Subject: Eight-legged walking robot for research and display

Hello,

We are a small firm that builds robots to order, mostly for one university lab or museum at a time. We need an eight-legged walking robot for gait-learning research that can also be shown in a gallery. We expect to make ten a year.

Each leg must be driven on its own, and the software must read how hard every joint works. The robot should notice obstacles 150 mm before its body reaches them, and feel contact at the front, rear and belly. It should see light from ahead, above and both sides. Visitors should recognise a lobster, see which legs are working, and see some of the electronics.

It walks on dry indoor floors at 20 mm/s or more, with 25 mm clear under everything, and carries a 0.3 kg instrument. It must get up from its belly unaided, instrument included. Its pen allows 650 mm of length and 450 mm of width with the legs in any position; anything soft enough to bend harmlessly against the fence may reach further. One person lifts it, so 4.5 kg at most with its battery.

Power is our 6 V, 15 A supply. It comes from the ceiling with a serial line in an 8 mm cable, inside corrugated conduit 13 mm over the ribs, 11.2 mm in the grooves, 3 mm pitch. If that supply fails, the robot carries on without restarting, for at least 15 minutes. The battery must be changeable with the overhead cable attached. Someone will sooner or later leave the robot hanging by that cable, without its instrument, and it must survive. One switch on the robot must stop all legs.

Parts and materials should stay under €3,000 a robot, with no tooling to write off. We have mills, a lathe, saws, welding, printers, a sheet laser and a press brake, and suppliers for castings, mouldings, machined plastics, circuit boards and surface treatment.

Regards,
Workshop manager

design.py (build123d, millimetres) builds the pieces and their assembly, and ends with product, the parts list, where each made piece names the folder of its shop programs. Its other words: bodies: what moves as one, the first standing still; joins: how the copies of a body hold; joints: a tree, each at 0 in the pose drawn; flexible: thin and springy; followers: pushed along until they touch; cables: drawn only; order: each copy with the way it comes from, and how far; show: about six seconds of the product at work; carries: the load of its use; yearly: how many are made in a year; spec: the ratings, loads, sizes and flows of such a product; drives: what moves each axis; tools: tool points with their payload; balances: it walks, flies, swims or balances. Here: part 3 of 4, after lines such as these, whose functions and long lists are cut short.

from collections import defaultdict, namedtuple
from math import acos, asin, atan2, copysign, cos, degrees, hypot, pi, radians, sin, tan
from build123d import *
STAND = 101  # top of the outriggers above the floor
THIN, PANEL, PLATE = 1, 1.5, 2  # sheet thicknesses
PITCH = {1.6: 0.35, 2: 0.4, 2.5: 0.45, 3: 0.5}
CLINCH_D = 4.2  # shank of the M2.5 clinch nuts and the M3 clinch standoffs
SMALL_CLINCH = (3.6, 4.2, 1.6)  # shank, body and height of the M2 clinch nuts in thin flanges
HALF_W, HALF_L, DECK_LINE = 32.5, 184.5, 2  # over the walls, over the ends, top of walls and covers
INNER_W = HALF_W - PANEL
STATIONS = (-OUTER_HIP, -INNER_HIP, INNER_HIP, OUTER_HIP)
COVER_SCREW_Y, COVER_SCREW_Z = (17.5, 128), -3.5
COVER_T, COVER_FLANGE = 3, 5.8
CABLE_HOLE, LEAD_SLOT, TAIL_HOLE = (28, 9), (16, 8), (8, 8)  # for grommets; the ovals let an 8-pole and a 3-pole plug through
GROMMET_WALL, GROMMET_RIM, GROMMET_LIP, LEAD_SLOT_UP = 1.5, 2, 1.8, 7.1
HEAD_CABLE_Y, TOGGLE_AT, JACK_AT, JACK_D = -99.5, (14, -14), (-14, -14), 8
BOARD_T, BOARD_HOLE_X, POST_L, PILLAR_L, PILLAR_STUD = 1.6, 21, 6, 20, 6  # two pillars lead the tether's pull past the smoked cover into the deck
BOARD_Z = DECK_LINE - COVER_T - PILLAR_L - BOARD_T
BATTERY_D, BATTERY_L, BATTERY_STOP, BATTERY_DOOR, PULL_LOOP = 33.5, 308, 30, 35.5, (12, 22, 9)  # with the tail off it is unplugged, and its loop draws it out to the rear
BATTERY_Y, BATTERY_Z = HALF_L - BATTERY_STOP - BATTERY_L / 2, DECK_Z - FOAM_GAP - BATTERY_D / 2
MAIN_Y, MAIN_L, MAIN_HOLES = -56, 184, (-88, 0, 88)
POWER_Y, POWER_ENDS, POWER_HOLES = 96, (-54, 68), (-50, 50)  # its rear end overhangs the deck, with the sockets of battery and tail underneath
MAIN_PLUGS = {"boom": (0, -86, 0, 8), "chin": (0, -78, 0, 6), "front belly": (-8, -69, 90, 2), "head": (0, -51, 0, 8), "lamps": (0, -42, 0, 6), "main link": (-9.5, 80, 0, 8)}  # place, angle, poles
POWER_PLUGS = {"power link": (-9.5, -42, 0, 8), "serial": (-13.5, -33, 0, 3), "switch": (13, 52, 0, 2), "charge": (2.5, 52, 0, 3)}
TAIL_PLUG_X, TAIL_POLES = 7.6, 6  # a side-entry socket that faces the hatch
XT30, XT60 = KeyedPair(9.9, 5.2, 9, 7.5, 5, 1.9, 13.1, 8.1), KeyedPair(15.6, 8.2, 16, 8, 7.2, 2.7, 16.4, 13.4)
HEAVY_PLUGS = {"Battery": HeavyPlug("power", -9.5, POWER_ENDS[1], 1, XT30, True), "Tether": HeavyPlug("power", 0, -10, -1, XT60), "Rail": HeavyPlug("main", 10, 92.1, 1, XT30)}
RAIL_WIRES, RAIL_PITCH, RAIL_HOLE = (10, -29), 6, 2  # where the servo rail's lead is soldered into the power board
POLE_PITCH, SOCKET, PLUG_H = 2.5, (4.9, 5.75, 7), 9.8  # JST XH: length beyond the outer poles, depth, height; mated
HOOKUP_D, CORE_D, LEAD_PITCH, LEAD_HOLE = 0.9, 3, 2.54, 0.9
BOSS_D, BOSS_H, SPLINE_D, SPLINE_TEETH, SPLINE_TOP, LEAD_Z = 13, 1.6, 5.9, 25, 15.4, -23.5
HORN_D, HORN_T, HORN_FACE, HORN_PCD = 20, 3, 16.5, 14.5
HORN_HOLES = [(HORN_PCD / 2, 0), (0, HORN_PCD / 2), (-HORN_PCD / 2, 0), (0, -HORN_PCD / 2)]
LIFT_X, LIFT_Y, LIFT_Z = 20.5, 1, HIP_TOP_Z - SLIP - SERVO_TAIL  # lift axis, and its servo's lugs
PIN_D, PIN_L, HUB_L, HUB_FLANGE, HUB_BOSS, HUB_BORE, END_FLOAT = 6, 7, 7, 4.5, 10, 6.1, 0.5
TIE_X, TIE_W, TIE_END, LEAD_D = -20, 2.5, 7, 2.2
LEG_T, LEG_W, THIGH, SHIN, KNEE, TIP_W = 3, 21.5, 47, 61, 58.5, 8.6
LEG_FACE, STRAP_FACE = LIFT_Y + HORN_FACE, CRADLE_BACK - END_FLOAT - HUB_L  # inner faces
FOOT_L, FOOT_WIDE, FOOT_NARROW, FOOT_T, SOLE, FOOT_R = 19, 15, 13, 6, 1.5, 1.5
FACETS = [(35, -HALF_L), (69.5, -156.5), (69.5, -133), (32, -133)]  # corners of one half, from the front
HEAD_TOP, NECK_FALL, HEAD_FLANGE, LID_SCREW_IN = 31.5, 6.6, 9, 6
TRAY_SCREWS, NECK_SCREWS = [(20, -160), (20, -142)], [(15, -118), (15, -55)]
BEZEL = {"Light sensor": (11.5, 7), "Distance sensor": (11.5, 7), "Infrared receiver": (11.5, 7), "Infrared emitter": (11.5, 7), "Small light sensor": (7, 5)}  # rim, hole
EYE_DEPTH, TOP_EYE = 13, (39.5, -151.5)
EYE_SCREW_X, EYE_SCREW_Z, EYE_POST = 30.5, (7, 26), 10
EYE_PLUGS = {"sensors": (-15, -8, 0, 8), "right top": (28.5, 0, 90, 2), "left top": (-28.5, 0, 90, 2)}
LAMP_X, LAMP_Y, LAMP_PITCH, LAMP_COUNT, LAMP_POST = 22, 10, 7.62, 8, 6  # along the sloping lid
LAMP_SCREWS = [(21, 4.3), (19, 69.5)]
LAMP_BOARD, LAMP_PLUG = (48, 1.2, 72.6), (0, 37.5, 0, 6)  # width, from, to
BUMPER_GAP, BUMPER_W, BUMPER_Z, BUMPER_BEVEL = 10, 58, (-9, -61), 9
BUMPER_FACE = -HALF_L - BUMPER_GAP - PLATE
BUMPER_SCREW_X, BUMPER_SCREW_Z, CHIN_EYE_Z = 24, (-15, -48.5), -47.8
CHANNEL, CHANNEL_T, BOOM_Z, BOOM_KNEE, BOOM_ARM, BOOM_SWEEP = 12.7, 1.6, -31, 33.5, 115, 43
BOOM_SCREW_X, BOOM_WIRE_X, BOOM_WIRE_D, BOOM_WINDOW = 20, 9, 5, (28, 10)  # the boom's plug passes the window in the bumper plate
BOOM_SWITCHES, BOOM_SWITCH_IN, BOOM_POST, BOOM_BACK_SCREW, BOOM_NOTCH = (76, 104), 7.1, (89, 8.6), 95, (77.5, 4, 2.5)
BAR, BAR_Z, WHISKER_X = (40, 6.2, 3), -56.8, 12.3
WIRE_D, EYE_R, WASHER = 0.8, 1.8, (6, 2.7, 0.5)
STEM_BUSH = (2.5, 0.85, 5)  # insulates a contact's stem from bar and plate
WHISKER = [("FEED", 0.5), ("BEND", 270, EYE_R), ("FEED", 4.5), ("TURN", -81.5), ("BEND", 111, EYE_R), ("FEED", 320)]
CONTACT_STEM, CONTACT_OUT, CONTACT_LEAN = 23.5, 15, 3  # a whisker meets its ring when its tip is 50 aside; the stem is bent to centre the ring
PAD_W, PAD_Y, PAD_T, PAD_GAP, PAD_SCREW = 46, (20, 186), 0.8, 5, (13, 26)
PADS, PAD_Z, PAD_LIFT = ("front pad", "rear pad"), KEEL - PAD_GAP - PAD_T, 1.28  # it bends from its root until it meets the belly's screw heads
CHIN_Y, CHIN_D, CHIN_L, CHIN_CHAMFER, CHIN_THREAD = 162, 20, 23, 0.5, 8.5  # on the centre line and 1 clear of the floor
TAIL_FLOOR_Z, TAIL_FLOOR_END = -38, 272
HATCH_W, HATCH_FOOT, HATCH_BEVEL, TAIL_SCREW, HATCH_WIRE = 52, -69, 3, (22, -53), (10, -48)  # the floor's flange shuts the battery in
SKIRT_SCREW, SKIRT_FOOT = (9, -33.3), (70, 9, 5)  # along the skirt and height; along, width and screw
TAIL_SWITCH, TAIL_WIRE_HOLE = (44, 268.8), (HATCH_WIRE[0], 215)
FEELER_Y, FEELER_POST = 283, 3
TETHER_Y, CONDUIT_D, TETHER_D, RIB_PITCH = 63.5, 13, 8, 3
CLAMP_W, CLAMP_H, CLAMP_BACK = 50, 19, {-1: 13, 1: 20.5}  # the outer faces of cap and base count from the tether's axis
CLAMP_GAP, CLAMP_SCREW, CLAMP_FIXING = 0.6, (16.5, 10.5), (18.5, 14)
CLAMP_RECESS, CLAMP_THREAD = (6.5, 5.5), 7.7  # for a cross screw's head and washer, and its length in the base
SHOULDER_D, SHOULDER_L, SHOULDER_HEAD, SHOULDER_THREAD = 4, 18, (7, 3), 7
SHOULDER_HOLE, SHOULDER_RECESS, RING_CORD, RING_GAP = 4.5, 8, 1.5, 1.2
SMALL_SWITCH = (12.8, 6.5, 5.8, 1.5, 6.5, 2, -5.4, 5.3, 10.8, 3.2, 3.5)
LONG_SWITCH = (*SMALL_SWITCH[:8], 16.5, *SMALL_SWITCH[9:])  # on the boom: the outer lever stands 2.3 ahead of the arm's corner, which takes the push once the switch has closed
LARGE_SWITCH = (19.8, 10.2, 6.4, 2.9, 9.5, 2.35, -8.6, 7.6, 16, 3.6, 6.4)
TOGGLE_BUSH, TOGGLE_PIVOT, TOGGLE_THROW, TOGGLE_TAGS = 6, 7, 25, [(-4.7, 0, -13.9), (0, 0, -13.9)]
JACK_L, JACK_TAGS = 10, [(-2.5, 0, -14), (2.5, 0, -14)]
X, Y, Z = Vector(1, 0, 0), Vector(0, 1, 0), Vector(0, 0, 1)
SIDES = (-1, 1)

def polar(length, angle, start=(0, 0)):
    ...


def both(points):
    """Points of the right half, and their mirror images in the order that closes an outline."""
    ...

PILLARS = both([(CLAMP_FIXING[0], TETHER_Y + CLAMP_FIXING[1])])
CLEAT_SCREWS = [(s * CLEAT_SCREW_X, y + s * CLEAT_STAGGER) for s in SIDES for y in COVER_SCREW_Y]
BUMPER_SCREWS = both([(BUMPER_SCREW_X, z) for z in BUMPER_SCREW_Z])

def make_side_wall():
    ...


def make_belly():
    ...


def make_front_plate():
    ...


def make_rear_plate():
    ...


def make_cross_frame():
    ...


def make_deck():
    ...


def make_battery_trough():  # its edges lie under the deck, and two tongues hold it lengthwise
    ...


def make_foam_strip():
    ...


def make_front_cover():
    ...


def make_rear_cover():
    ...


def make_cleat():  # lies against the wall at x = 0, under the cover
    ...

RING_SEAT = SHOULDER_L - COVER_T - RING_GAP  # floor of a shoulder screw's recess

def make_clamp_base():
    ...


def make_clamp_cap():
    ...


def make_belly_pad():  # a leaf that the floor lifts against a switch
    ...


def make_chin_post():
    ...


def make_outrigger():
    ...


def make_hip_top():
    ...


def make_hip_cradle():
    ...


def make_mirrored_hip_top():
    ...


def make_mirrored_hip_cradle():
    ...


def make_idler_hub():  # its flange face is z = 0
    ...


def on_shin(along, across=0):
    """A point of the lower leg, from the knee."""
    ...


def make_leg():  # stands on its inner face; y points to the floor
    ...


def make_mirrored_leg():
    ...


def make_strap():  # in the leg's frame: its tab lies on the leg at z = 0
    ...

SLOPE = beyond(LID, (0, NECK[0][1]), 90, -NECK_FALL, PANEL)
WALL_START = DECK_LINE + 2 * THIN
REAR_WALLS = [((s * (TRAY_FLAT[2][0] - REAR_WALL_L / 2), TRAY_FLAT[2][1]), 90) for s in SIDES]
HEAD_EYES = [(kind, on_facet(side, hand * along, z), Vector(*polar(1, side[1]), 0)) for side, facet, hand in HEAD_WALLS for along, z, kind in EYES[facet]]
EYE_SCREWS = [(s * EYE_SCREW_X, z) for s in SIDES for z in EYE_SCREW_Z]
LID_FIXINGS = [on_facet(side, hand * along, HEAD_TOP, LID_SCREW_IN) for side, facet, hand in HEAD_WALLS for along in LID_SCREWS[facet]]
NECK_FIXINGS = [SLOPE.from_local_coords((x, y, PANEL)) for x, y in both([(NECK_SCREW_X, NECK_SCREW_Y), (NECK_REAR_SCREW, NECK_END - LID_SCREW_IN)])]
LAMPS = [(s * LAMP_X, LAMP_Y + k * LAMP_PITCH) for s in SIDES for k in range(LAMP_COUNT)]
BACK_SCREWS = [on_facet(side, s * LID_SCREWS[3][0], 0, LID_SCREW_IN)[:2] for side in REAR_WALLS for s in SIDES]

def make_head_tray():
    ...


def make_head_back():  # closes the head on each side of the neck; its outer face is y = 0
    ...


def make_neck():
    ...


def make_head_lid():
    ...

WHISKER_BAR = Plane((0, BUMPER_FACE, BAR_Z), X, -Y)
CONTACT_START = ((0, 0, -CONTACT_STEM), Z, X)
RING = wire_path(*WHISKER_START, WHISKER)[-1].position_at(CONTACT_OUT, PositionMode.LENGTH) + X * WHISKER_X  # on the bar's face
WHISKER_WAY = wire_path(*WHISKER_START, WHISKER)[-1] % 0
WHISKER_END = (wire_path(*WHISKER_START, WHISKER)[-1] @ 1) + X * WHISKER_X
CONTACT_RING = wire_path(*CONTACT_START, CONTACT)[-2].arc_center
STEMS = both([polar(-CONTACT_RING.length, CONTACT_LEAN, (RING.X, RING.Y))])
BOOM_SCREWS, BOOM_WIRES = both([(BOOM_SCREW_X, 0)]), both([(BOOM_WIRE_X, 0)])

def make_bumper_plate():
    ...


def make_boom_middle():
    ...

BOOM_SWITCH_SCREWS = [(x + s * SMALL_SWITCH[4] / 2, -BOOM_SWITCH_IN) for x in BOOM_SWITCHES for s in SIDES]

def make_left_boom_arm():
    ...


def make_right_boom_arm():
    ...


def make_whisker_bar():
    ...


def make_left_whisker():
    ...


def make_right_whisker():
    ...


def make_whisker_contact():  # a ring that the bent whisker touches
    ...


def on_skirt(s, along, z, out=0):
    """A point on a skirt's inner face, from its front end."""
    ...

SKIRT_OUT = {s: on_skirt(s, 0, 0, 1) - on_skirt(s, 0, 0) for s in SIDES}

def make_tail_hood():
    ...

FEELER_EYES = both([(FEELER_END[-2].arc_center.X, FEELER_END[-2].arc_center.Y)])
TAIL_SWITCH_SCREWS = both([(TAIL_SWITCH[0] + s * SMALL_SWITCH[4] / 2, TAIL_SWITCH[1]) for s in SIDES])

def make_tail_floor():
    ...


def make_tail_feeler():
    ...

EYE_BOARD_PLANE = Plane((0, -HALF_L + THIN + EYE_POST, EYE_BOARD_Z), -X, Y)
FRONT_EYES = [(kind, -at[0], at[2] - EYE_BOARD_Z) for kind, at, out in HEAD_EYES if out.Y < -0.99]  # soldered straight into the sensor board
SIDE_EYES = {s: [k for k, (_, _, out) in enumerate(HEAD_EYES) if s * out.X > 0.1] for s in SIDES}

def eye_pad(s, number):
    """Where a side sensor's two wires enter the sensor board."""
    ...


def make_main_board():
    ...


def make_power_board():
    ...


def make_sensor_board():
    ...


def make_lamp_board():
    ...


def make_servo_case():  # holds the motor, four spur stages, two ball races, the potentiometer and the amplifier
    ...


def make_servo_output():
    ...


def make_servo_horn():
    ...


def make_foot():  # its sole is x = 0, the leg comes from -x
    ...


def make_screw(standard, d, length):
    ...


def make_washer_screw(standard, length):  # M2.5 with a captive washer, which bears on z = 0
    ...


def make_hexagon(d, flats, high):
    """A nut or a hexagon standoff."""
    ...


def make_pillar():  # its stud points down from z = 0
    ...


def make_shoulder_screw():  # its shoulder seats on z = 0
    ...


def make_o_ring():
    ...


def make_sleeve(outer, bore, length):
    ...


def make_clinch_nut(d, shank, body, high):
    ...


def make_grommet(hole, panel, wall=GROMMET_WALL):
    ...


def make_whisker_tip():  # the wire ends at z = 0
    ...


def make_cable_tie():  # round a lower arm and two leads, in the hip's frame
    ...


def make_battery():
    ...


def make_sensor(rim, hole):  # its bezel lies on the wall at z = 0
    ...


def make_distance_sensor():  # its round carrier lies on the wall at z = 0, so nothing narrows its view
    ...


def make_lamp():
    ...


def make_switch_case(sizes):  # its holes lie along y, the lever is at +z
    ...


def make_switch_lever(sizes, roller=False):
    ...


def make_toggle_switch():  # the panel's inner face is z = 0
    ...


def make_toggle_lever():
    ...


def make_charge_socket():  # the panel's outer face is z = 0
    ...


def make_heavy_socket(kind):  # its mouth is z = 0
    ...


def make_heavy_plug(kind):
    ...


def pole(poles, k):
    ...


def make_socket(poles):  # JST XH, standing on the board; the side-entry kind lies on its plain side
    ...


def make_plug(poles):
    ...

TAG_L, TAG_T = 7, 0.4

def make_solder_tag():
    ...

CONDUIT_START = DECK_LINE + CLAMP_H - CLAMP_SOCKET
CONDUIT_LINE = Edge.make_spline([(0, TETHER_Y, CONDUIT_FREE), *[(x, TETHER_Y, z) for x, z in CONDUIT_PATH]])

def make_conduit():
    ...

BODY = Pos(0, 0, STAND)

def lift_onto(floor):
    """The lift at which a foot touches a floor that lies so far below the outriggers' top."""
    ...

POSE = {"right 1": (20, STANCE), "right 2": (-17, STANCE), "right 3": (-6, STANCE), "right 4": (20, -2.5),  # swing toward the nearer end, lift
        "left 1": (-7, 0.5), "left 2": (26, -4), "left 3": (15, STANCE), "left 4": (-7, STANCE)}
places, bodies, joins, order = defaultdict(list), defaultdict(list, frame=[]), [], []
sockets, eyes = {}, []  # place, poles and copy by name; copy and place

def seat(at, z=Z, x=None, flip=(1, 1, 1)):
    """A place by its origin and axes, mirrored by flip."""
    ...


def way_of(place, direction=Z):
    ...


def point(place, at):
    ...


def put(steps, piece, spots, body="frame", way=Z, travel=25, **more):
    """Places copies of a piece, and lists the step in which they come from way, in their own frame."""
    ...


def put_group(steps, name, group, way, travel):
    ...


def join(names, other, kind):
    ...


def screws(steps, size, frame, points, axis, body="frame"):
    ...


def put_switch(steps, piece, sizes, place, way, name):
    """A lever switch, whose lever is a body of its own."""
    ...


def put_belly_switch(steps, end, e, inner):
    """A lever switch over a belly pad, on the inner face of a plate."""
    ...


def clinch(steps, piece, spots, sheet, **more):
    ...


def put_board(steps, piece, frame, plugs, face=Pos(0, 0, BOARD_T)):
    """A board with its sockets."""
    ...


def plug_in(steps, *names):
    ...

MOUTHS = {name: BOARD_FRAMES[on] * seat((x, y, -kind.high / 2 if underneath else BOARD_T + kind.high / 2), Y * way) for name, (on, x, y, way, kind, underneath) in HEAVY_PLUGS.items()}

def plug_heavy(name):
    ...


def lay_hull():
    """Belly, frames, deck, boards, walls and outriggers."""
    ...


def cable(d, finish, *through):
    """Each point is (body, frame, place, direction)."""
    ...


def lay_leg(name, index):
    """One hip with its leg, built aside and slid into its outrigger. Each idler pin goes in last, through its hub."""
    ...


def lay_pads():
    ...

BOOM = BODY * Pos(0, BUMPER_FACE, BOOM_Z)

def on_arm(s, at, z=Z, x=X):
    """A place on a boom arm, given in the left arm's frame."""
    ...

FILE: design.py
def lay_nose():
    """The bumper plate with its boom, chin sensor and whiskers."""
    boom, nose, low = [], [], -CHANNEL / 2
    middle, = put(boom, "Boom middle", BOOM)
    for s, piece in zip(SIDES, ("Right boom arm", "Left boom arm")):
        join(put(boom, piece, on_arm(s, (0, 0, 0)), way=X), middle, "weld")  # TIG, all round the mitre
    for s, side in zip(SIDES, ("right", "left")):
        put(boom, "Pan screw M2.5x6", on_arm(s, (BOOM_BACK_SCREW, 0, 0), Y), travel=9)
        put(boom, "Nut M2.5", on_arm(s, (BOOM_BACK_SCREW, -CHANNEL_T, 0), -Y, Z), travel=15)
        for x, turn, which in zip(BOOM_SWITCHES, (-1, 1), ("inner", "outer")):
            put_switch(boom, "Boom switch", LONG_SWITCH, on_arm(s, (x, -BOOM_SWITCH_IN, low + CHANNEL_T + SMALL_SWITCH[2] / 2), -Y, X * turn), Z, f"{side} {which} boom switch")
        put(boom, "Nut M1.6", [on_arm(s, (*p, low + CHANNEL_T + SMALL_SWITCH[2]), Z, -Y) for p in BOOM_SWITCH_SCREWS], way=X, travel=15)
        put(boom, "Pan screw M1.6x10", [on_arm(s, (*p, low), -Z) for p in BOOM_SWITCH_SCREWS], travel=13)
        put(boom, "Boom post", on_arm(s, (BOOM_POST[0], -BOOM_POST[1], low + CHANNEL_T), Z, -Y), way=X)
        put(boom, "Pan screw M2.5x8", on_arm(s, (BOOM_POST[0], -BOOM_POST[1], low), -Z), travel=11)
    join(put(boom, "Boom grommet", [BOOM * seat((x, -CHANNEL_T, 0), -Y) for x, _ in BOOM_WIRES], travel=15), middle, "snap")
    plate, = put(nose, "Bumper plate", BODY)
    clinch(nose, "Clinch nut", [BOOM * seat((x, PLATE, 0), Y) for x, _ in BOOM_SCREWS], plate)
    join(put(nose, "Light sensor", BODY * seat((0, BUMPER_FACE, CHIN_EYE_Z), -Y), travel=15), plate, "glue")
    bar_face = BODY * WHISKER_BAR.location * Pos(0, 0, BAR[2])
    bar, = put(nose, "Whisker bar", BODY * WHISKER_BAR.location)
    ring = degrees(atan2(CONTACT_RING.Y, CONTACT_RING.X))
    bushes = put(nose, "Stem bush", [bar_face * Pos(*stem, -STEM_BUSH[2]) for stem in STEMS], travel=8)
    join(bushes, bar, "glue")
    for s, piece, stem, bush, lean in zip((1, -1), ("Left whisker", "Right whisker"), STEMS, bushes, (CONTACT_LEAN, 180 - CONTACT_LEAN)):
        whisker, = put(group := [], piece, bar_face * seat((s * WHISKER_X, 0, 0), Z, X * s))
        tip = Vector(way_of(bar_face, (s * WHISKER_WAY.X, WHISKER_WAY.Y, WHISKER_WAY.Z))) * (WHISKER[-1][1] + CONTACT_STEM)  # the ring slides on from the tip
        join(put(group, "Whisker contact", bar_face * Location((*stem, RING.Z), (0, 0, lean - ring)), path=[list(tip)]), bush, "glue")
        join(put(group, "Whisker tip", bar_face * seat(WHISKER_END, WHISKER_WAY, flip=(s, 1, 1)), travel=5), whisker, "glue")
        put_group(nose, piece.lower(), group, -Y, 20)
    # The whiskers lean over their screws, so these are driven from behind, and draw each eye down between bar and washer.
    put(nose, "Solder tag", [BODY * seat((s * WHISKER_X, BUMPER_FACE + PLATE, BAR_Z), Y, -X) for s in SIDES], travel=8)
    put(nose, "Washer M2.5", [bar_face * Pos(s * WHISKER_X, 0, WIRE_D) for s in SIDES], path=[[0, -2, 0], [0, 0, -8], [0, -20, 0]])
    screws(nose, "Pan screw M2.5x10", BODY, [(s * WHISKER_X, BUMPER_FACE + PLATE + TAG_T, BAR_Z) for s in SIDES], Y)
    put(nose, "Nut M2.5", [bar_face * Pos(s * WHISKER_X, 0, WIRE_D + WASHER[2]) for s in SIDES], path=[[0, -4, 0], [0, 0, -8], [0, -20, 0]])
    put(order, "Bumper spacer", [BODY * seat((x, -HALF_L, z), -Y) for x, z in BUMPER_SCREWS])
    put_group(order, "nose", nose, -Y, 40)
    screws(order, "Countersunk screw M2.5x16", BODY, [(x, BUMPER_FACE, z) for x, z in BUMPER_SCREWS], -Y)
    put_group(order, "boom", boom, -Y, 20)
    screws(order, "Pan screw M2.5x6", BOOM, [(x, -CHANNEL_T, 0) for x, _ in BOOM_SCREWS], -Y)
    plug_in(order, "boom", "chin")  # each passes the nose grommet, so boom and bumper are wired aside and come off whole


def lay_tail():
    """The battery, and the tail that shuts it in. Both are plugged in through the hatch, so two screws change the battery."""
    put(order, "Battery", BODY * Pos(0, BATTERY_Y, BATTERY_Z), way=Y, travel=BATTERY_L + 40)
    plug_heavy("Battery")
    floor, = put(tail := [], "Tail floor", BODY)
    clinch(tail, "Clinch nut", [BODY * seat((*p, TAIL_FLOOR_Z - PLATE), -Z) for p in FEELER_EYES], floor)
    join(put(tail, "Tail grommet", [BODY * seat((*TAIL_WIRE_HOLE, TAIL_FLOOR_Z)), BODY * seat((HATCH_WIRE[0], HALF_L, HATCH_WIRE[1]), -Y)], travel=8), floor, "snap")
    put(tail, "Battery stop", BODY * seat((0, HALF_L, BATTERY_Z), -Y))
    screws(tail, "Pan screw M2.5x8", BODY, [(0, HALF_L + PLATE, BATTERY_Z)], Y)
    put_belly_switch(tail, "rear", 1, HALF_L)
    for s, side in zip(SIDES, ("right", "left")):
        put_switch(tail, "Tail switch", SMALL_SWITCH, BODY * seat((s * TAIL_SWITCH[0], TAIL_SWITCH[1], TAIL_FLOOR_Z + SMALL_SWITCH[2] / 2), Y, X * s), Y * -s, f"{side} tail switch")
    screws(tail, "Pan screw M1.6x8", BODY, [(*p, TAIL_FLOOR_Z + SMALL_SWITCH[2]) for p in TAIL_SWITCH_SCREWS], Z)
    put(tail, "Feeler spacer", [BODY * seat((*p, TAIL_FLOOR_Z)) for p in FEELER_EYES])
    put(tail, "Tail feeler", BODY * Pos(0, 0, TAIL_FLOOR_Z + FEELER_POST + WIRE_D / 2))
    screws(tail, "Pan screw M2.5x8", BODY, [(*p, TAIL_FLOOR_Z + FEELER_POST + WIRE_D) for p in FEELER_EYES], Z)
    put(tail, "Tail hood", BODY, travel=40)
    for s in SIDES:
        screws(tail, "Pan screw M2x4", BODY, [on_skirt(s, *SKIRT_SCREW, THIN)], SKIRT_OUT[s])
    screws(tail, "Pan screw M2x4", BODY, [on_skirt(s, SKIRT_FOOT[0] - 1, TAIL_FLOOR_Z + THIN, SKIRT_FOOT[2]) for s in SIDES], Z)
    plug_in(order, "rear")  # with the tail held 90 back on its coiled wires
    put_group(order, "tail", tail, Y, 40)
    screws(order, "Pan screw M2.5x6", BODY, [(x, HALF_L + PLATE, z) for x, z in both([TAIL_SCREW])], Y)


LID_FRAME = BODY * SLOPE.location

def lay_head():
    """The front cover, and the head that stands on it."""
    head, lid = [], []
    plug_in(order, "head", "lamps")
    cover, = put(group := [], "Front cover", BODY)
    spots = [seat((*p, DECK_LINE - PANEL), -Z) for p in both(TRAY_SCREWS + NECK_SCREWS)] + [seat((s * (INNER_W - PANEL), -y, COVER_SCREW_Z), X * -s) for s in SIDES for y in COVER_SCREW_Y]
    clinch(group, "Small clinch nut", [BODY * spot for spot in spots], cover)
    join(put(group, "Cover grommet", BODY * seat((0, HEAD_CABLE_Y, DECK_LINE)), travel=8), cover, "snap")
    put_group(order, "front cover", group, Z, 25)
    for s in SIDES:
        screws(order, "Pan screw M2x5", BODY, [(s * HALF_W, -y, COVER_SCREW_Z) for y in COVER_SCREW_Y], X * s)
    under_flange = lambda points, down=-Z: [BODY * seat(Vector(p) + down * (PANEL + THIN), down) for p in points]
    tray, = put(head, "Head tray", BODY)
    clinch(head, "Small clinch nut", under_flange(LID_FIXINGS[:-2]), tray)
    for kind, at, out in HEAD_EYES:
        eyes.append((put(head, kind, place := BODY * seat(at, out), travel=15)[0], place))
        join([eyes[-1][0]], tray, "glue")
    put(head, "Sensor board post", [BODY * seat((x, THIN - HALF_L, z), Y) for x, z in EYE_SCREWS], path=[[0, 20, 0], [0, 0, 40]])
    screws(head, "Pan screw M2x5", BODY, [(x, -HALF_L, z) for x, z in EYE_SCREWS], -Y)
    board = put_board(group := [], "Sensor board", BODY * EYE_BOARD_PLANE.location, EYE_PLUGS)
    head += [{"group": "sensor board", "steps": group}, {"put": ["@sensor board"], "path": [[0, 15, 0], [0, 0, 40]]}]
    join([name for name, _ in eyes[:len(FRONT_EYES)]], board, "solder")
    screws(head, "Pan screw M2x5", BODY, [(x, EYE_BOARD_PLANE.origin.Y + BOARD_T, z) for x, z in EYE_SCREWS], Y)
    for k, side in enumerate(REAR_WALLS):
        back, = put(group := [], "Head back", BODY * Pos(side[0][0], FACETS[3][1], 0))
        spots = under_flange([LID_FIXINGS[k - 2]]) + [BODY * seat((*p, WALL_START)) for p in BACK_SCREWS[2 * k:2 * k + 2]]
        clinch(group, "Small clinch nut", spots, back)
        put_group(head, back.lower(), group, Y, 25)
    screws(head, "Pan screw M2x4", BODY, [(*p, DECK_LINE) for p in BACK_SCREWS], -Z)
    put_group(order, "head", head, Z, 40)
    neck, = put(group := [], "Neck", BODY)
    clinch(group, "Small clinch nut", under_flange(NECK_FIXINGS, -SLOPE.z_dir), neck)
    put_group(order, "neck", group, Z, 40)
    screws(order, "Pan screw M2x5", BODY, [(*p, DECK_LINE + THIN) for p in both(TRAY_SCREWS + NECK_SCREWS)], Z)
    plug_in(order, *EYE_PLUGS)  # the top sensors' plugs with the lid held 90 up on their coiled wires
    top, = put(lid, "Head lid", BODY)
    join(put(lid, "Light sensor", [BODY * seat((*p, HEAD_TOP)) for p in both([TOP_EYE])], travel=15), top, "glue")
    put(lid, "Lamp board post", [LID_FRAME * seat((*p, 0), -Z) for p in both(LAMP_SCREWS)])
    screws(lid, "Countersunk screw M2x4", LID_FRAME, [(*p, PANEL) for p in both(LAMP_SCREWS)], Z)
    lamps = []
    board = put_board(lamps, "Lamp board", LID_FRAME * Pos(0, 0, -LAMP_POST - BOARD_T), {"lamp board": LAMP_PLUG}, Rot(180, 0, 0))
    join(put(lamps, "Lamp", [LID_FRAME * seat((*p, -1), Z, Y) for p in LAMPS]), board, "solder")
    put_group(lid, "lamps", lamps, way_of(LID_FRAME, -Z), 20)
    screws(lid, "Pan screw M2x4", LID_FRAME, [(*p, -LAMP_POST - BOARD_T) for p in both(LAMP_SCREWS)], -Z)
    plug_in(lid, "lamp board")
    put_group(order, "lid", lid, Z, 40)
    screws(order, "Countersunk screw M2x5", BODY, LID_FIXINGS, Z)
    screws(order, "Countersunk screw M2x5", BODY, NECK_FIXINGS, SLOPE.z_dir)


def lay_tether():
    """The tether is clamped aside and plugged into the open hull. The cover then slides in under the raised clamp, and the clamp comes down on it."""
    block, clamp = BODY * Pos(0, TETHER_Y, DECK_LINE), []
    base, = put(clamp, "Clamp base", block)
    conduit = put(clamp, "Conduit", BODY, way=-Y)
    cap, = put(clamp, "Clamp cap", block, way=-Y, travel=15)
    screws(clamp, "Cap washer screw M2.5x16", block, [(s * CLAMP_SCREW[0], CLAMP_RECESS[1] - CLAMP_BACK[-1], CLAMP_SCREW[1]) for s in SIDES], -Y)
    join(conduit, base, "clamp")
    join(conduit, cap, "clamp")
    plug_heavy("Tether")
    plug_in(order, "serial")
    put(order, "Rear cover", BODY, path=[[0, 0, 10], [-2 * HALF_W, 0, 0]])
    screws(order, "Pan washer screw M2.5x8", BODY, [(*p, DECK_LINE) for p in CLEAT_SCREWS], Z)
    put_group(order, "clamp", clamp, Z, 40)
    put(order, "O-ring", [BODY * seat((*p, DECK_LINE + RING_SEAT + RING_GAP / 2)) for p in PILLARS], travel=8)
    put(order, "Shoulder screw", [BODY * seat((*p, DECK_LINE - COVER_T)) for p in PILLARS], travel=32)


# ---------------------------------------------------------------- wiring

WIRE_FINISH = ("grey plastic", "black plastic")  # signal and return
CORE_BEND, CORE_PITCH = 9.5, 3.3
JACKET_END, CORE_LOOP, SERIAL_LOOP = 1, (6.5, 32), (99, -4, 7.5)  # height; centre; end, height and radius
TAIL_COIL = ((14, 166, -42), 9, 1.5, 7.5)  # centre of the first turn, radius, turns, advance
TOP_COIL = ((38, -151, 5), 9, 1.5, 3.5)


def hull(at, way):
    return "frame", BODY, at, way


def wound(centre, axis, start, turns, advance=0):
    """Points of a bend or a coil, from centre + start and anticlockwise about the axis, along which it advances."""
    steps = round(8 * turns)
    spokes = [start.rotate(Axis((0, 0, 0), axis), 45 * k) for k in range(steps + 1)]
    return [hull(Vector(centre) + spoke + axis * advance * k / steps, axis.cross(spoke) + axis * advance / (2 * pi * turns)) for k, spoke in enumerate(spokes)]


def at_plug(name, k=None, way=-Z):
    """A pole of a plug, or its middle."""
    place, poles, _ = sockets[name]
    return "frame", place, (*(pole(poles, k) if k is not None else (0, 0)), PLUG_H), way


def at_heavy(name, s, depth=2):
    """The wire on the side s of x at a heavy plug, so deep in its back."""
    kind = HEAVY_PLUGS[name].kind
    return "frame", MOUTHS[name], (s * kind.pitch / 2, 0, kind.grip - depth), -Z


def in_hull(stop):
    """Where a point of a cable lies in the hull."""
    return Vector(point(*stop[1:3])) - BODY.position


def at_switch(place, sizes, k, way=-Z):
    """The common or the normally open tag of a lever switch."""
    return "frame", place, ((k - 1) * 0.4 * sizes[0], 0, 0.5 - sizes[3] - sizes[10]), way


def wire_tether():
    """Its cores and its serial lead lie in loops under the cover, so that the clamp lifts 80 with both plugs in."""
    end, out = Vector(0, TETHER_Y, JACKET_END), Vector(1, -1, 0).normalized()
    across, level = Z.cross(out), JACKET_END - CORE_BEND
    tether = [hull(CONDUIT_LINE @ (k / 12), -(CONDUIT_LINE % (k / 12))) for k in range(12, 0, -1)]
    cable(TETHER_D, "red plastic", *tether, hull((0, TETHER_Y, CONDUIT_START), -Z), hull(end, -Z))
    for s, r, finish in zip(SIDES, (CORE_BEND + CORE_PITCH, CORE_BEND), ("red plastic", "black plastic")):
        cable(CORE_D, finish, *wound(end - across * s * CORE_PITCH / 2 + out * CORE_BEND, -across, -out * CORE_BEND, 0.25), *wound((*CORE_LOOP, level), -Z, X * r, 0.5),
              hull((CORE_LOOP[0] - r, POWER_Y + POWER_PLUGS["power link"][1], level), Y), at_heavy("Tether", s, 0), at_heavy("Tether", s))
    (x, y, *_), (far, z, r) = POWER_PLUGS["serial"], SERIAL_LOOP
    drop = z - (BOARD_Z + BOARD_T + PLUG_H)
    cable(LEAD_D, "grey plastic", *wound(end - out * LEAD_D + Y * r, X, -Y * r, 0.25), *wound((x + r, far, z), Z, X * r, 0.5),
          *wound((x, POWER_Y + y + drop, z - drop), X, Z * drop, 0.25))


def wire_supply():
    over, top = -3.5, BOARD_Z + BOARD_T
    for k, finish in enumerate(("red plastic", "black plastic")):
        s = 2 * k - 1
        entry, rail = in_hull(at_heavy("Battery", -s, 0)), RAIL_WIRES[0] + s * RAIL_PITCH / 2
        cable(CORE_D, finish, hull((entry.X, BATTERY_Y + BATTERY_L / 2, entry.Z - 2 * CORE_BEND), Y), *wound(entry - Z * CORE_BEND, X, -Z * CORE_BEND, 0.5), at_heavy("Battery", -s))
        cable(CORE_D, finish, hull((rail, POWER_Y + RAIL_WIRES[1], top), Z), hull((rail, POWER_Y + RAIL_WIRES[1] - 9, top + 9), -Y), at_heavy("Rail", s))
        for name, number, piece, tag, colour in (("charge", 2 * k, "Charge socket", JACK_TAGS[k], finish), ("switch", k, "Power switch", TOGGLE_TAGS[k], WIRE_FINISH[k])):
            x, y, _, poles = POWER_PLUGS[name]
            cable(HOOKUP_D, colour, ("frame", places[piece][0], tag, -Z), *wound((x + pole(poles, number)[0], POWER_Y + y + 4, top + PLUG_H), X, Z * 4, 0.25))
    cable(LEAD_D, "grey plastic", at_plug("main link", way=Z), *[hull((MAIN_PLUGS["main link"][0], y, over), Y) for y in (32, 46)], at_plug("power link"))


def wire_nose():
    def inward(name, k, x, z):
        """From the front grommet's inner mouth to a plug."""
        y, pin = MAIN_Y + MAIN_PLUGS[name][1], pole(MAIN_PLUGS[name][3], k)[0]
        return [hull((x, 4 - HALF_L, BOOM_Z + z), Y), hull((pin / 2, -166 + z, -18), (0, 0.4, 1)), hull((pin, y - 7, -5.5 + 2 * (name == "chin")), Y), at_plug(name, k)]

    for number, switch in enumerate(places["Boom switch"]):
        s, outer = SIDES[number // 2], number % 2
        for k, finish in enumerate(WIRE_FINISH):
            back, z, x, along = -2.4 - k, 2.5 + 1.3 * outer, s * (1.4 + k), BOOM_SWITCHES[outer] - 7.5
            tag = at_switch(switch, SMALL_SWITCH, k, Plane(switch).to_local_coords(switch.position + Z))
            through = [("frame", on_arm(s, (a, back, z)), (0, 0, 0), -X) for a in (along, 14)]
            through += [("frame", BOOM, (s * BOOM_SCREW_X, back - 4.5, outer + 0.5), X * -s)]
            through += [("frame", BOOM, (s * (BOOM_WIRE_X - 0.5 + k), y, outer - 0.5), Y) for y in (-CHANNEL_T - 1.2, PLATE + 1.2)]
            cable(HOOKUP_D, finish, tag, *through, hull((x, -HALF_L - 2, BOOM_Z + 0.5 + outer), Y), *inward("boom", 2 * number + k, x, 0.5 + outer))
    gap = -HALF_L - BUMPER_GAP / 2
    starts = []  # signal and return of the right whisker, the chin sensor and the left whisker
    for contact, tag in zip(places["Whisker contact"][::-1], places["Solder tag"]):
        x = contact.position.X
        starts.append([[("frame", contact, CONTACT_START[0], -Z), hull((x, gap + 1.5, BAR_Z + 5), Z)], [("frame", tag, (0, TAG_L, TAG_T), (0, 1, 0.5))]])
    starts.insert(1, [[hull((s * LEAD_PITCH / 2, gap + 2, CHIN_EYE_Z), Z)] for s in SIDES])
    for k, start in enumerate(wire for pair in starts for wire in pair):
        x = k - 2.5
        cable(HOOKUP_D, WIRE_FINISH[k % 2], *start, hull((1.3 * x, gap - 1.5, BOOM_Z - 7), Z), hull((x, -HALF_L - 2, BOOM_Z - 1.5), Y), *inward("chin", k, x, -1.5))
    for k, finish in enumerate(WIRE_FINISH):
        cable(HOOKUP_D, finish, at_switch(places["Belly switch"][0], LARGE_SWITCH, k), hull((-9 - 2 * k, -172, -40), (0, 0.4, 1)),
              hull((-13 - k, -160, -12), (0, 1, 0.6)), hull((-11 - k, -138, -3), Y), at_plug("front belly", k))


def wire_tail():
    """The six wires lie side by side in a coil behind the battery, so that the tail comes back 90 with its plug in."""
    across, hole = TAIL_WIRE_HOLE

    def coiled(k, dx, dz):
        """From the coil to a pole of the plug."""
        (x, y, z), r, turns, advance = TAIL_COIL
        turn = (in_hull(at_plug("rear", k)).Z - z - r) / 2
        return [*wound((x + dx, y, z), -X, Z * (dz - r), turns, advance), *wound((x + dx - advance, y + r, z + r + turn), X, -Z * (turn + dz), 0.5), at_plug("rear", k)]

    for k, finish in enumerate(WIRE_FINISH):
        off = k - 0.5
        for number, (s, switch) in enumerate(zip(SIDES, places["Tail switch"])):
            x = across + s * 0.6
            cable(HOOKUP_D, finish, at_switch(switch, SMALL_SWITCH, k), hull((across + s * (14 + k), hole + 22, TAIL_FLOOR_Z + 5 - off), (-s * 0.8, -1, 0)),
                  hull((across + s * 2, hole + 5 + off, TAIL_FLOOR_Z + 6.5 - off), (-s * 0.5, -1, -0.2)), hull((x, hole + off, TAIL_FLOOR_Z + GROMMET_LIP), -Z),
                  hull((x, hole + off, TAIL_FLOOR_Z - PLATE - GROMMET_LIP), -Z), hull((x, hole - 6, HATCH_WIRE[1] - off), -Y),
                  *[hull((x, HALF_L + d, HATCH_WIRE[1] - off), -Y) for d in (4, -3)], *coiled(2 * number + k, number - 1, -off))
        cable(HOOKUP_D, finish, at_switch(places["Belly switch"][1], LARGE_SWITCH, k), hull((11 - 5 * k, HALF_L - 5.5, -51.5 + 1.5 * k), (1, -0.6 + 0.2 * k, -0.3 * k)), hull((14.5 - k, HALF_L - 11, -52 - k), (0.3 + 0.3 * k, -1, 0)), *coiled(4 + k, 1, -off))


def wire_head():
    board = BODY * EYE_BOARD_PLANE.location
    for s, side, top in zip((1, -1), ("left", "right"), places["Light sensor"][-2:]):
        for k, finish in enumerate(WIRE_FINISH):
            lead = lambda place: ("frame", place, ((k - 0.5) * LEAD_PITCH, 0, -EYE_DEPTH), -Z)
            for number, index in enumerate(SIDE_EYES[s]):
                (u, v), end = eye_pad(s, number), Vector(point(eyes[index][1], (0, 0, -EYE_DEPTH)))
                v += (0.5 - k) * LEAD_PITCH
                turn = (s * 30, -159, end.Z - STAND + k) if end.Y < -162 else (s * 36, -144 + number + k, (end.Z - STAND + 22) / 2)
                cable(HOOKUP_D, finish, lead(eyes[index][1]), hull(turn, X * -s), ("frame", board, (u, v, 7), -Z), ("frame", board, (u, v, BOARD_T), -Z))
            (x, y, z), r, turns, rise = TOP_COIL
            upper = s * (k - 0.5) > 0
            coil = wound((s * x, y, z + upper), Z * s, X * s * r, turns, s * rise)
            cable(HOOKUP_D, finish, lead(top), hull((s * (x + 2 + upper), y - 4.5, z + 4 + upper), (s, -0.5, -1.2)), *coil, at_plug(f"{side} top", int(upper)))
    # Each top sensor's wires lie in a coil under it, and both cables in a loop under the front cover, so that lid and cover lift 90 with their plugs in reach.
    loop = lambda s, x: [hull((x, HEAD_CABLE_Y, DECK_LINE), -Z), hull((x + s * 3, HEAD_CABLE_Y + 9, -5.5), (s * 0.3, 1, 0)), hull((s * 15, -52, -6), Y), hull((s * 8.5, -45, -6), X * -s), hull((s * 2, -52, -6), -Y)]
    cable(LEAD_D, "grey plastic", at_plug("sensors", way=Z), hull((6, -135, 11), (-0.5, 1, 0)), hull((-8, HEAD_CABLE_Y - 9, 11), Y), *loop(-1, -9), hull((-3, HEAD_CABLE_Y, -4), -Y), at_plug("head"))
    cable(LEAD_D, "grey plastic", at_plug("lamp board", way=Z), *loop(1, 2.5), hull((0, HEAD_CABLE_Y + 9, -4), -Y), at_plug("lamps"))


lay_hull()
for number, leg_name in enumerate(POSE):
    lay_leg(leg_name, number)
lay_pads()
lay_nose()
lay_tail()
lay_head()
lay_tether()
wire_tether()
wire_supply()
wire_nose()
wire_tail()
wire_head()

# Getting up: it lies on the chin post and the rear pad, and lowers each leg until its own foot touches, so that all eight share the load.
# It rises in two sweeps of the swing servos, because a foot that slides sideways hardly resists being drawn inward.
# With 0.3 kg on its back and a friction of 0.8, no servo then gives more than 0.5 N m, and that for 2.4 s.
# Standing: in the crouch on five feet the worst lift servo holds 0.74 N m, or 0.8 laden, of the 0.85 that it gives steadily.
# Walking: a wave runs from head to tail on each side, so that two legs step forward while six push back.
# Each loaded foot is steered along a straight track and doesn't scrub; it bears at most 8.7 N on a lever of 36, or 0.31 N m.
# Legs 2 and 3 together swing at most 50 toward each other, which the controller enforces; their straps then clear by 3.5, and would meet at 59.
LYING, SPREAD, HALF_UP, STEP_UP = 22, 40, -25, -22
STRIDE_MID, STRIDE, TRACK = -18, 20, 50  # the track lies so far outside the swing axes
PAIRS = (("right 1", "left 3"), ("right 2", "left 4"), ("right 3", "left 1"), ("right 4", "left 2"))
SOLE_MID, FOOT_SIDE = on_shin(SHIN + SOLE), LEG_FACE + LEG_T / 2


def lift_when_lying(leg):
    """The lift at which a spread leg touches the floor under the lying hull."""
    pad = lambda y: -PAD_Z - (y - PAD_SCREW[1]) * sin(radians(PAD_LIFT))
    chin, tail, hip = pad(CHIN_Y) + CHIN_L, pad(PAD_Y[1]), STATIONS[int(leg[-1]) - 1]
    ahead = polar(FOOT_SIDE, SPREAD + 90, polar(LIFT_X + SOLE_MID[0], SPREAD))[1]
    return lift_onto(chin + (tail - chin) * (hip + copysign(ahead, hip) + CHIN_Y) / (CHIN_Y + PAD_Y[1]))


def lift_on_track(swing):
    out = (TRACK + FOOT_SIDE * sin(radians(swing))) / cos(radians(swing)) - LIFT_X
    return degrees(atan2(SOLE_MID[1], SOLE_MID[0]) - acos(out / hypot(*SOLE_MID)))


def stride(phase):
    """Each leg's swing once the pair of this number has stepped."""
    return {leg: STRIDE_MID + (STRIDE if leg[-1] in "12" else -STRIDE) * (1 - 2 * ((phase - k) % len(PAIRS)) / (len(PAIRS) - 1)) for k, pair in enumerate(PAIRS) for leg in pair}


def lifts(angles):
    return {f"lift {leg}": angle - POSE[leg][1] for leg, angle in angles.items()}


def swings(angles):
    return {f"swing {leg}": angle - POSE[leg][0] for leg, angle in angles.items()}


def tracking(phase, legs):
    return lifts({leg: lift_on_track(stride(phase)[leg]) for leg in legs})


each = dict.fromkeys
show = [{"move": lifts(each(POSE, LYING)) | swings(each(POSE, SPREAD)) | each(PADS, PAD_LIFT), "seconds": 0.5}, {"light": True, "seconds": 0.1},
        {"move": lifts({leg: lift_when_lying(leg) for leg in POSE}), "seconds": 0.2},
        {"move": lifts(each(POSE, HALF_UP)) | swings(each(POSE, STRIDE_MID)) | each(PADS, 0), "seconds": 1},
        {"move": swings(each(POSE, SPREAD)), "seconds": 0.6},
        {"move": swings(stride(-1)) | tracking(-1, POSE), "seconds": 0.8}]
for phase, pair in enumerate(2 * PAIRS):
    show += [{"move": lifts(each(pair, STEP_UP)), "seconds": 0.12},
             {"move": swings(stride(phase)) | tracking(phase, [leg for leg in POSE if leg not in pair]), "seconds": 0.25},
             {"move": tracking(phase, pair), "seconds": 0.12}]

SCREW_KINDS = {"Pan screw": "ISO7045", "Countersunk screw": "ISO10642", "Horn screw": "ISO7380"}
SCREWS = {name: (SCREW_KINDS[name.rpartition(" ")[0]], *map(float, name.rpartition(" M")[2].split("x"))) for name in places if name.rpartition(" ")[0] in SCREW_KINDS}


def copies(piece, shape=None):
    shape = shape or make_screw(*SCREWS[piece])
    return [place * shape for place in places[piece]]


if __name__ == "__main__":
    assembly = Compound(children=[
        *copies("Side wall", make_side_wall()),  # Side wall
        *copies("Belly", make_belly()),  # Belly
        *copies("Front plate", make_front_plate()),  # Front plate
        *copies("Rear plate", make_rear_plate()),  # Rear plate
        *copies("Cross frame", make_cross_frame()),  # Cross frame
        *copies("Deck", make_deck()),  # Deck
        *copies("Front cover", make_front_cover()),  # Front cover
        *copies("Belly pad", make_belly_pad()),  # Belly pad
        *copies("Outrigger", make_outrigger()),  # Outrigger
        *copies("Hip top", make_hip_top()),  # Hip top
        *copies("Mirrored hip top", make_mirrored_hip_top()),  # Mirrored hip top
        *copies("Hip cradle", make_hip_cradle()),  # Hip cradle
        *copies("Mirrored hip cradle", make_mirrored_hip_cradle()),  # Mirrored hip cradle
        *copies("Strap", make_strap()),  # Strap
        *copies("Head tray", make_head_tray()),  # Head tray
        *copies("Head back", make_head_back()),  # Head back
        *copies("Neck", make_neck()),  # Neck
        *copies("Head lid", make_head_lid()),  # Head lid
        *copies("Bumper plate", make_bumper_plate()),  # Bumper plate
        *copies("Tail hood", make_tail_hood()),  # Tail hood
        *copies("Tail floor", make_tail_floor()),  # Tail floor
        *copies("Leg", make_leg()),  # Leg
        *copies("Mirrored leg", make_mirrored_leg()),  # Mirrored leg
        *copies("Cleat", make_cleat()),  # Cleat
        *copies("Boom middle", make_boom_middle()),  # Boom middle
        *copies("Left boom arm", make_left_boom_arm()),  # Left boom arm
        *copies("Right boom arm", make_right_boom_arm()),  # Right boom arm
        *copies("Left whisker", make_left_whisker()),  # Left whisker
        *copies("Right whisker", make_right_whisker()),  # Right whisker
        *copies("Tail feeler", make_tail_feeler()),  # Tail feeler
        *copies("Main board", make_main_board()),  # Main board
        *copies("Power board", make_power_board()),  # Power board
        *copies("Sensor board", make_sensor_board()),  # Sensor board
        *copies("Lamp board", make_lamp_board()),  # Lamp board
        *copies("Rear cover", make_rear_cover()),  # Rear cover
        *copies("Clamp base", make_clamp_base()),  # Clamp base
        *copies("Clamp cap", make_clamp_cap()),  # Clamp cap
        *copies("Foam strip", make_foam_strip()),  # Foam strip
        *copies("Battery trough", make_battery_trough()),  # Battery trough
        *copies("Idler hub", make_idler_hub()),  # Idler hub
        *copies("Chin post", make_chin_post()),  # Chin post
        *copies("Whisker bar", make_whisker_bar()),  # Whisker bar
        *copies("Whisker contact", make_whisker_contact()),  # Whisker contact
        *copies("Servo case", make_servo_case()),  # Servo case
        *copies("Servo output", make_servo_output()),  # Servo output
        *copies("Servo horn", make_servo_horn()),  # Servo horn
        *copies("Foot", make_foot()),  # Foot
        *copies("Idler pin", make_sleeve(PIN_D, 2.7, PIN_L)),  # Idler pin
        *copies("Board post", make_sleeve(CLINCH_D, 3, POST_L)),  # Board post
        *copies("Tether pillar", make_pillar()),  # Tether pillar
        *copies("Clinch nut", make_clinch_nut(2.5, CLINCH_D, 6.3, 1.5)),  # Clinch nut
        *copies("Small clinch nut", make_clinch_nut(2, *SMALL_CLINCH)),  # Small clinch nut
        *copies("Nut M1.6", make_hexagon(1.6, 3.2, 1.3)),  # Nut M1.6
        *copies("Nut M2", make_hexagon(2, 4, 1.6)),  # Nut M2
        *copies("Nut M2.5", make_hexagon(2.5, 5, 2)),  # Nut M2.5
        *copies("Washer M2.5", make_sleeve(*WASHER)),  # Washer M2.5
        *copies("O-ring", make_o_ring()),  # O-ring
        *copies("Shoulder screw", make_shoulder_screw()),  # Shoulder screw
        *copies("Stem bush", make_sleeve(*STEM_BUSH)),  # Stem bush
        *copies("Sensor board post", make_hexagon(2, 4, EYE_POST)),  # Sensor board post
        *copies("Lamp board post", make_hexagon(2, 4, LAMP_POST)),  # Lamp board post
        *copies("Boom post", make_sleeve(6, 2.5, 7)),  # Boom post
        *copies("Bumper spacer", make_sleeve(6, 2.7, BUMPER_GAP)),  # Bumper spacer
        *copies("Pad spacer", make_sleeve(6, 2.7, PAD_GAP)),  # Pad spacer
        *copies("Feeler spacer", make_sleeve(6, 2.7, FEELER_POST)),  # Feeler spacer
        *copies("Battery stop", make_hexagon(2.5, 5, BATTERY_STOP)),  # Battery stop
        *copies("Lead grommet", make_grommet(LEAD_SLOT, PANEL)),  # Lead grommet
        *copies("Cover grommet", make_grommet(CABLE_HOLE, PANEL)),  # Cover grommet
        *copies("Nose grommet", make_grommet(CABLE_HOLE, PLATE)),  # Nose grommet
        *copies("Tail grommet", make_grommet(TAIL_HOLE, PLATE)),  # Tail grommet
        *copies("Boom grommet", make_grommet((BOOM_WIRE_D, BOOM_WIRE_D), CHANNEL_T, 0.9)),  # Boom grommet
        *copies("Whisker tip", make_whisker_tip()),  # Whisker tip
        *copies("Cable tie", make_cable_tie()),  # Cable tie
        *copies("Battery", make_battery()),  # Battery
        *copies("Battery socket", make_heavy_socket(XT30)),  # Battery socket
        *copies("Battery plug", make_heavy_plug(XT30)),  # Battery plug
        *copies("Rail socket", make_heavy_socket(XT30)),  # Rail socket
        *copies("Rail plug", make_heavy_plug(XT30)),  # Rail plug
        *copies("Tether socket", make_heavy_socket(XT60)),  # Tether socket
        *copies("Tether plug", make_heavy_plug(XT60)),  # Tether plug
        *copies("Charge socket", make_charge_socket()),  # Charge socket
        *copies("Socket nut", make_hexagon(JACK_D, 10, 2)),  # Socket nut
        *copies("Light sensor", make_sensor(*BEZEL["Light sensor"])),  # Light sensor
        *copies("Small light sensor", make_sensor(*BEZEL["Small light sensor"])),  # Small light sensor
        *copies("Distance sensor", make_distance_sensor()),  # Distance sensor
        *copies("Infrared emitter", make_sensor(*BEZEL["Infrared emitter"])),  # Infrared emitter
        *copies("Infrared receiver", make_sensor(*BEZEL["Infrared receiver"])),  # Infrared receiver
        *copies("Lamp", make_lamp()),  # Lamp
        *copies("Boom switch", make_switch_case(LONG_SWITCH)),  # Boom switch
        *copies("Boom switch lever", make_switch_lever(LONG_SWITCH)),  # Boom switch lever
        *copies("Tail switch", make_switch_case(SMALL_SWITCH)),  # Tail switch
        *copies("Tail switch lever", make_switch_lever(SMALL_SWITCH, roller=True)),  # Tail switch lever
        *copies("Belly switch", make_switch_case(LARGE_SWITCH)),  # Belly switch
        *copies("Belly switch lever", make_switch_lever(LARGE_SWITCH)),  # Belly switch lever
        *copies("Power switch", make_toggle_switch()),  # Power switch
        *copies("Power switch lever", make_toggle_lever()),  # Power switch lever
        *copies("Solder tag", make_solder_tag()),  # Solder tag
        *copies("Socket 2-pole", make_socket(2)),  # Socket 2-pole
        *copies("Plug 2-pole", make_plug(2)),  # Plug 2-pole
        *copies("Socket 3-pole", make_socket(3)),  # Socket 3-pole
        *copies("Plug 3-pole", make_plug(3)),  # Plug 3-pole
        *copies("Socket 6-pole", make_socket(6)),  # Socket 6-pole
        *copies("Side socket", make_socket(TAIL_POLES)),  # Side socket
        *copies("Plug 6-pole", make_plug(6)),  # Plug 6-pole
        *copies("Socket 8-pole", make_socket(8)),  # Socket 8-pole
        *copies("Plug 8-pole", make_plug(8)),  # Plug 8-pole
        *copies("Switch nut", make_hexagon(TOGGLE_BUSH, 8, 2)),  # Switch nut
        *copies("Conduit", make_conduit()),  # Conduit
        *copies("Cap washer screw M2.5x16", make_washer_screw("ISO4762", 16)),  # Cap washer screw M2.5x16
        *copies("Pan washer screw M2.5x8", make_washer_screw("ISO7045", 8)),  # Pan washer screw M2.5x8
        *copies("Countersunk screw M2.5x16"),  # Countersunk screw M2.5x16
        *copies("Countersunk screw M2x4"),  # Countersunk screw M2x4
        *copies("Countersunk screw M2x5"),  # Countersunk screw M2x5
        *copies("Countersunk screw M2x6"),  # Countersunk screw M2x6
        *copies("Horn screw M3x6"),  # Horn screw M3x6
        *copies("Pan screw M1.6x8"),  # Pan screw M1.6x8
        *copies("Pan screw M1.6x10"),  # Pan screw M1.6x10
        *copies("Pan screw M2x4"),  # Pan screw M2x4
        *copies("Pan screw M2x5"),  # Pan screw M2x5
        *copies("Pan screw M2x6"),  # Pan screw M2x6
        *copies("Pan screw M2x10"),  # Pan screw M2x10
        *copies("Pan screw M2.5x6"),  # Pan screw M2.5x6
        *copies("Pan screw M2.5x8"),  # Pan screw M2.5x8
        *copies("Pan screw M2.5x10"),  # Pan screw M2.5x10
        *copies("Pan screw M3x6"),  # Pan screw M3x6
        *copies("Pan screw M3x8"),  # Pan screw M3x8
    ])

ALUMINIUM, ANODISED = "aluminium 5052-H32", "aluminium"

MADE = {name: (ALUMINIUM, ANODISED) for name in (
    "Side wall", "Belly", "Front plate", "Rear plate", "Cross frame", "Deck", "Front cover", "Outrigger", "Hip top", "Mirrored hip top",
    "Hip cradle", "Mirrored hip cradle", "Strap", "Head tray", "Head back", "Neck", "Head lid", "Bumper plate", "Tail hood", "Tail floor")}
MADE |= {name: ("aluminium 6061-T6", ANODISED) for name in ("Leg", "Mirrored leg", "Cleat", "Whisker bar")}
MADE |= {name: ("aluminium 6063-T6", ANODISED) for name in ("Boom middle", "Left boom arm", "Right boom arm")}
MADE |= {name: ("stainless spring steel 301", "stainless steel") for name in ("Belly pad", "Left whisker", "Right whisker", "Tail feeler")}
MADE |= {name: ("FR4", "green") for name in ("Main board", "Power board", "Sensor board", "Lamp board")}
MADE |= {"Rear cover": ("acrylic", "#1c2430 clear"), "Clamp base": ("acrylic", "clear"), "Clamp cap": ("acrylic", "clear"), "Foam strip": ("foam", "black foam"),
         "Idler hub": ("acetal (POM)", "black plastic"), "Chin post": ("acetal (POM)", "black plastic"), "Battery trough": ("PP", "white plastic"), "Whisker contact": ("phosphor bronze", "phosphor bronze")}


def bought(name, material, finish, grams, *threads, **more):
    return {"bought": name, "material": material, "finish": finish, "grams": grams, **({"threads": list(threads)} if threads else {}), **more}


def thread(d, start, end, pitch=None, male=False):
    return {"male": male, "d": d, "pitch": pitch or PITCH[d], "from": list(start), "to": list(end)}


SERVO = "hobby servo standard 40.4 x 20, lugs 49.5 x 10, 65 g, digital, metal gears, two ball races, 4.8 to 7.4 V, stall 3.2 N m and 4 A at 7.4 V"  # the stock 35 kg class
BOOM_SWITCH = "long lever microswitch 12.8 x 6.5 x 5.8, lever 16.5, changeover, gold contacts for signals, 0.1 A"
TAIL_SWITCH_UNIT = "roller lever microswitch 12.8 x 6.5 x 5.8, changeover, gold contacts for signals, 0.1 A"
BELLY_SWITCH = "lever microswitch 19.8 x 10.2 x 6.4, changeover, gold contacts for signals, 0.1 A"
TOGGLE = "miniature toggle switch, on-off, 3 A, bush M6 x 0.75"
BOUGHT = {
    "Servo case": bought(SERVO, "pa6, glass-filled", "black plastic", 63.8),
    "Servo output": bought(SERVO, "brass", "brass", 1.2, thread(3, (0, 0, SPLINE_TOP), (0, 0, SPLINE_TOP - 5.5))),
    "Servo horn": bought("round servo horn 20 mm, 25 teeth, 4 x M2", "aluminium", "black paint", 2.6, *[thread(2, (*p, HORN_FACE), (*p, HORN_FACE - HORN_T)) for p in HORN_HOLES]),
    "Foot": bought("rubber end cap for flat bar 10 x 3, 19 long", "rubber", "black rubber", 1.2),
    "Idler pin": bought("stainless round spacer M2.5 x 7, plain, outside 6 h9", "stainless steel 303", "stainless steel", 1.2),
    "Board post": {"bought": f"STANDOFF M3x{POST_L}"},
    "Tether pillar": bought("hexagon standoff M3 x 20, male-female, stud 6, 5.5 across flats, brass", "brass", "brass", 4.2,
                            thread(3, (0, 0, PILLAR_L), (0, 0, PILLAR_L / 2)), thread(3, (0, 0, 0), (0, 0, -PILLAR_STUD), male=True)),
    "Clinch nut": {"bought": "CLINCH M2.5"},
    "Small clinch nut": bought("miniature self-clinching nut M2, for a 3.6 hole in 1 mm sheet", "stainless steel 303", "stainless steel", 0.18, thread(2, (0, 0, -0.9), (0, 0, SMALL_CLINCH[2]))),
    "Nut M1.6": {"bought": "ISO4032 M1.6"},
    "Nut M2": {"bought": "ISO4032 M2"},
    "Nut M2.5": {"bought": "ISO4032 M2.5"},
    "Washer M2.5": {"bought": "ISO7089 M2.5", "finish": "stainless steel"},
    **{f"{kind} washer screw M2.5x{length}": bought(f"{head} screw M2.5 x {length} with captive plain washer 6 x 0.5, ISO 10644", "steel", finish, grams, thread(2.5, (0, 0, -1), (0, 0, WASHER[2] - length), male=True))
       for kind, head, length, finish, grams in (("Cap", "socket cap", 16, "blackened steel", 0.9), ("Pan", "pan head", 8, "zinc steel", 0.6))},
    "O-ring": {"bought": f"ORING {SHOULDER_D}x{RING_CORD}"},
    "Shoulder screw": bought(f"shoulder screw {SHOULDER_D} x {SHOULDER_L}, M3, stainless", "stainless steel 303", "stainless steel", 2.9, thread(3, (0, 0, -1.5), (0, 0, -SHOULDER_THREAD), male=True)),
    "Stem bush": bought("nylon insulating bush 2.5 x 0.85 x 5", "PA6", "white plastic", 0.04),
    "Sensor board post": bought("hexagon standoff M2 x 10, female-female, 4 across flats, brass", "brass", "brass", 1, thread(2, (0, 0, 0), (0, 0, EYE_POST))),
    "Lamp board post": bought("hexagon standoff M2 x 6, female-female, 4 across flats, brass", "brass", "brass", 0.6, thread(2, (0, 0, 0), (0, 0, LAMP_POST))),
    "Boom post": bought("round nylon spacer M2.5 x 7, threaded, outside 6", "PA6", "white plastic", 0.2, thread(2.5, (0, 0, 0), (0, 0, 7))),
    "Bumper spacer": bought("aluminium round spacer M2.5 x 10, plain, outside 6", "aluminium", "aluminium", 0.55),
    "Pad spacer": bought("aluminium round spacer M2.5 x 5, plain, outside 6", "aluminium", "aluminium", 0.3),
    "Feeler spacer": bought("aluminium round spacer M2.5 x 3, plain, outside 6", "aluminium", "aluminium", 0.2),
    "Battery stop": bought("hexagon standoff M2.5 x 30, female-female, 5 across flats, nylon", "PA6", "white plastic", 0.6, thread(2.5, (0, 0, 0), (0, 0, 10))),
    "Whisker tip": bought("dip-moulded end cap for 0.8 wire, 3 x 5", "PVC", "black plastic", 0.03),
    "Lead grommet": bought("oval rubber grommet for a 16 x 8 slot, 1.5 mm panel", "rubber", "black rubber", 0.9, flexible=True),
    "Cover grommet": bought("oval rubber grommet for a 28 x 9 slot, 1.5 mm panel", "rubber", "black rubber", 1.3, flexible=True),
    "Nose grommet": bought("oval rubber grommet for a 28 x 9 slot, 2 mm panel", "rubber", "black rubber", 1.4, flexible=True),
    "Tail grommet": bought("rubber grommet for an 8 mm hole, 8 x 5, 2 mm panel", "rubber", "black rubber", 0.5, flexible=True),
    "Boom grommet": bought("rubber grommet for a 5 mm hole, 5 x 3.2, 1.6 mm panel", "rubber", "black rubber", 0.25, flexible=True),
    "Cable tie": bought("cable tie 2.5 x 100, nylon, 80 N", "PA6", "black plastic", 0.2, flexible=True),
    "Battery": bought("NiCd battery stick, 5 D cells, 6 V 5 Ah, with thermal cut-out, pull loop and two flying leads", "steel", "#1f5fa8 plastic", 740),
    **{f"{name} socket": bought("keyed board socket Amass XT30PW-M, 15 A", "PA6", "yellow plastic", 0.9) for name in ("Battery", "Rail")},
    **{f"{name} plug": bought("keyed plug Amass XT30U-F, 15 A", "PA6", "yellow plastic", 0.8) for name in ("Battery", "Rail")},
    "Tether socket": bought("keyed board socket Amass XT60PW-M, 30 A", "PA6", "yellow plastic", 3.5),
    "Tether plug": bought("keyed plug Amass XT60-F, 30 A", "PA6", "yellow plastic", 3.3),
    "Charge socket": bought("panel DC socket 5.5 x 2.1, 3 A, bush M8 x 0.75", "pbt", "black plastic", 1.5, thread(JACK_D, (0, 0, -0.5), (0, 0, -JACK_L), 0.75, True)),
    "Socket nut": bought("panel nut M8 x 0.75, 10 across flats", "brass", "nickel plated", 0.6, thread(JACK_D, (0, 0, 0), (0, 0, 2), 0.75)),
    "Light sensor": bought("light sensor, photoresistor in an 11.5 mm bezel", "ABS", "black plastic", 0.6),
    "Small light sensor": bought("light sensor, photoresistor in a 7 mm bezel", "ABS", "black plastic", 0.3),
    "Distance sensor": bought("time-of-flight distance sensor VL53L7CX, 60 x 60 degrees, on an 11.5 mm round carrier with four pins, from the board supplier", "FR4", "black plastic", 0.3),
    "Infrared emitter": bought("infrared LED 940 nm 50 mA in an 11.5 mm bezel", "ABS", "black plastic", 0.6),
    "Infrared receiver": bought("infrared phototransistor sensor SFH 309 FA, with daylight filter, in an 11.5 mm bezel", "ABS", "black plastic", 0.6),
    "Lamp": bought("red LED, 5 mm, 2 V 10 mA, leads trimmed", "PC", "red plastic", 0.25),
    "Boom switch": bought(BOOM_SWITCH, "pbt", "#5a3326 plastic", 0.5),
    "Boom switch lever": bought(BOOM_SWITCH, "stainless steel 301", "stainless steel", 0.1),
    "Tail switch": bought(TAIL_SWITCH_UNIT, "pbt", "black plastic", 0.5),
    "Tail switch lever": bought(TAIL_SWITCH_UNIT, "stainless steel 301", "black plastic", 0.2),
    "Belly switch": bought(BELLY_SWITCH, "pbt", "black plastic", 1.6),
    "Belly switch lever": bought(BELLY_SWITCH, "stainless steel 301", "stainless steel", 0.15),
    "Power switch": bought(TOGGLE, "brass", "nickel plated", 4, thread(TOGGLE_BUSH, (0, 0, 0.5), (0, 0, 9), 0.75, True)),
    "Power switch lever": bought(TOGGLE, "brass", "nickel plated", 0.6),
    "Solder tag": bought("solder tag 5.5 x 11, hole 2.7, tinned brass", "brass", "tin plated", 0.1),
    **{f"Socket {poles}-pole": bought(f"keyed board socket JST B{poles}B-XH-A, 3 A a pole", "PA6", "white plastic", round(0.07 * poles + 0.1, 2)) for poles in (2, 3, 6, 8)},
    "Side socket": bought(f"keyed side-entry board socket JST S{TAIL_POLES}B-XH-A, 3 A a pole", "PA6", "white plastic", 0.6),
    **{f"Plug {poles}-pole": bought(f"keyed crimp plug JST XHP-{poles}, 3 A a pole", "PA6", "white plastic", round(0.09 * poles + 0.1, 2)) for poles in (2, 3, 6, 8)},
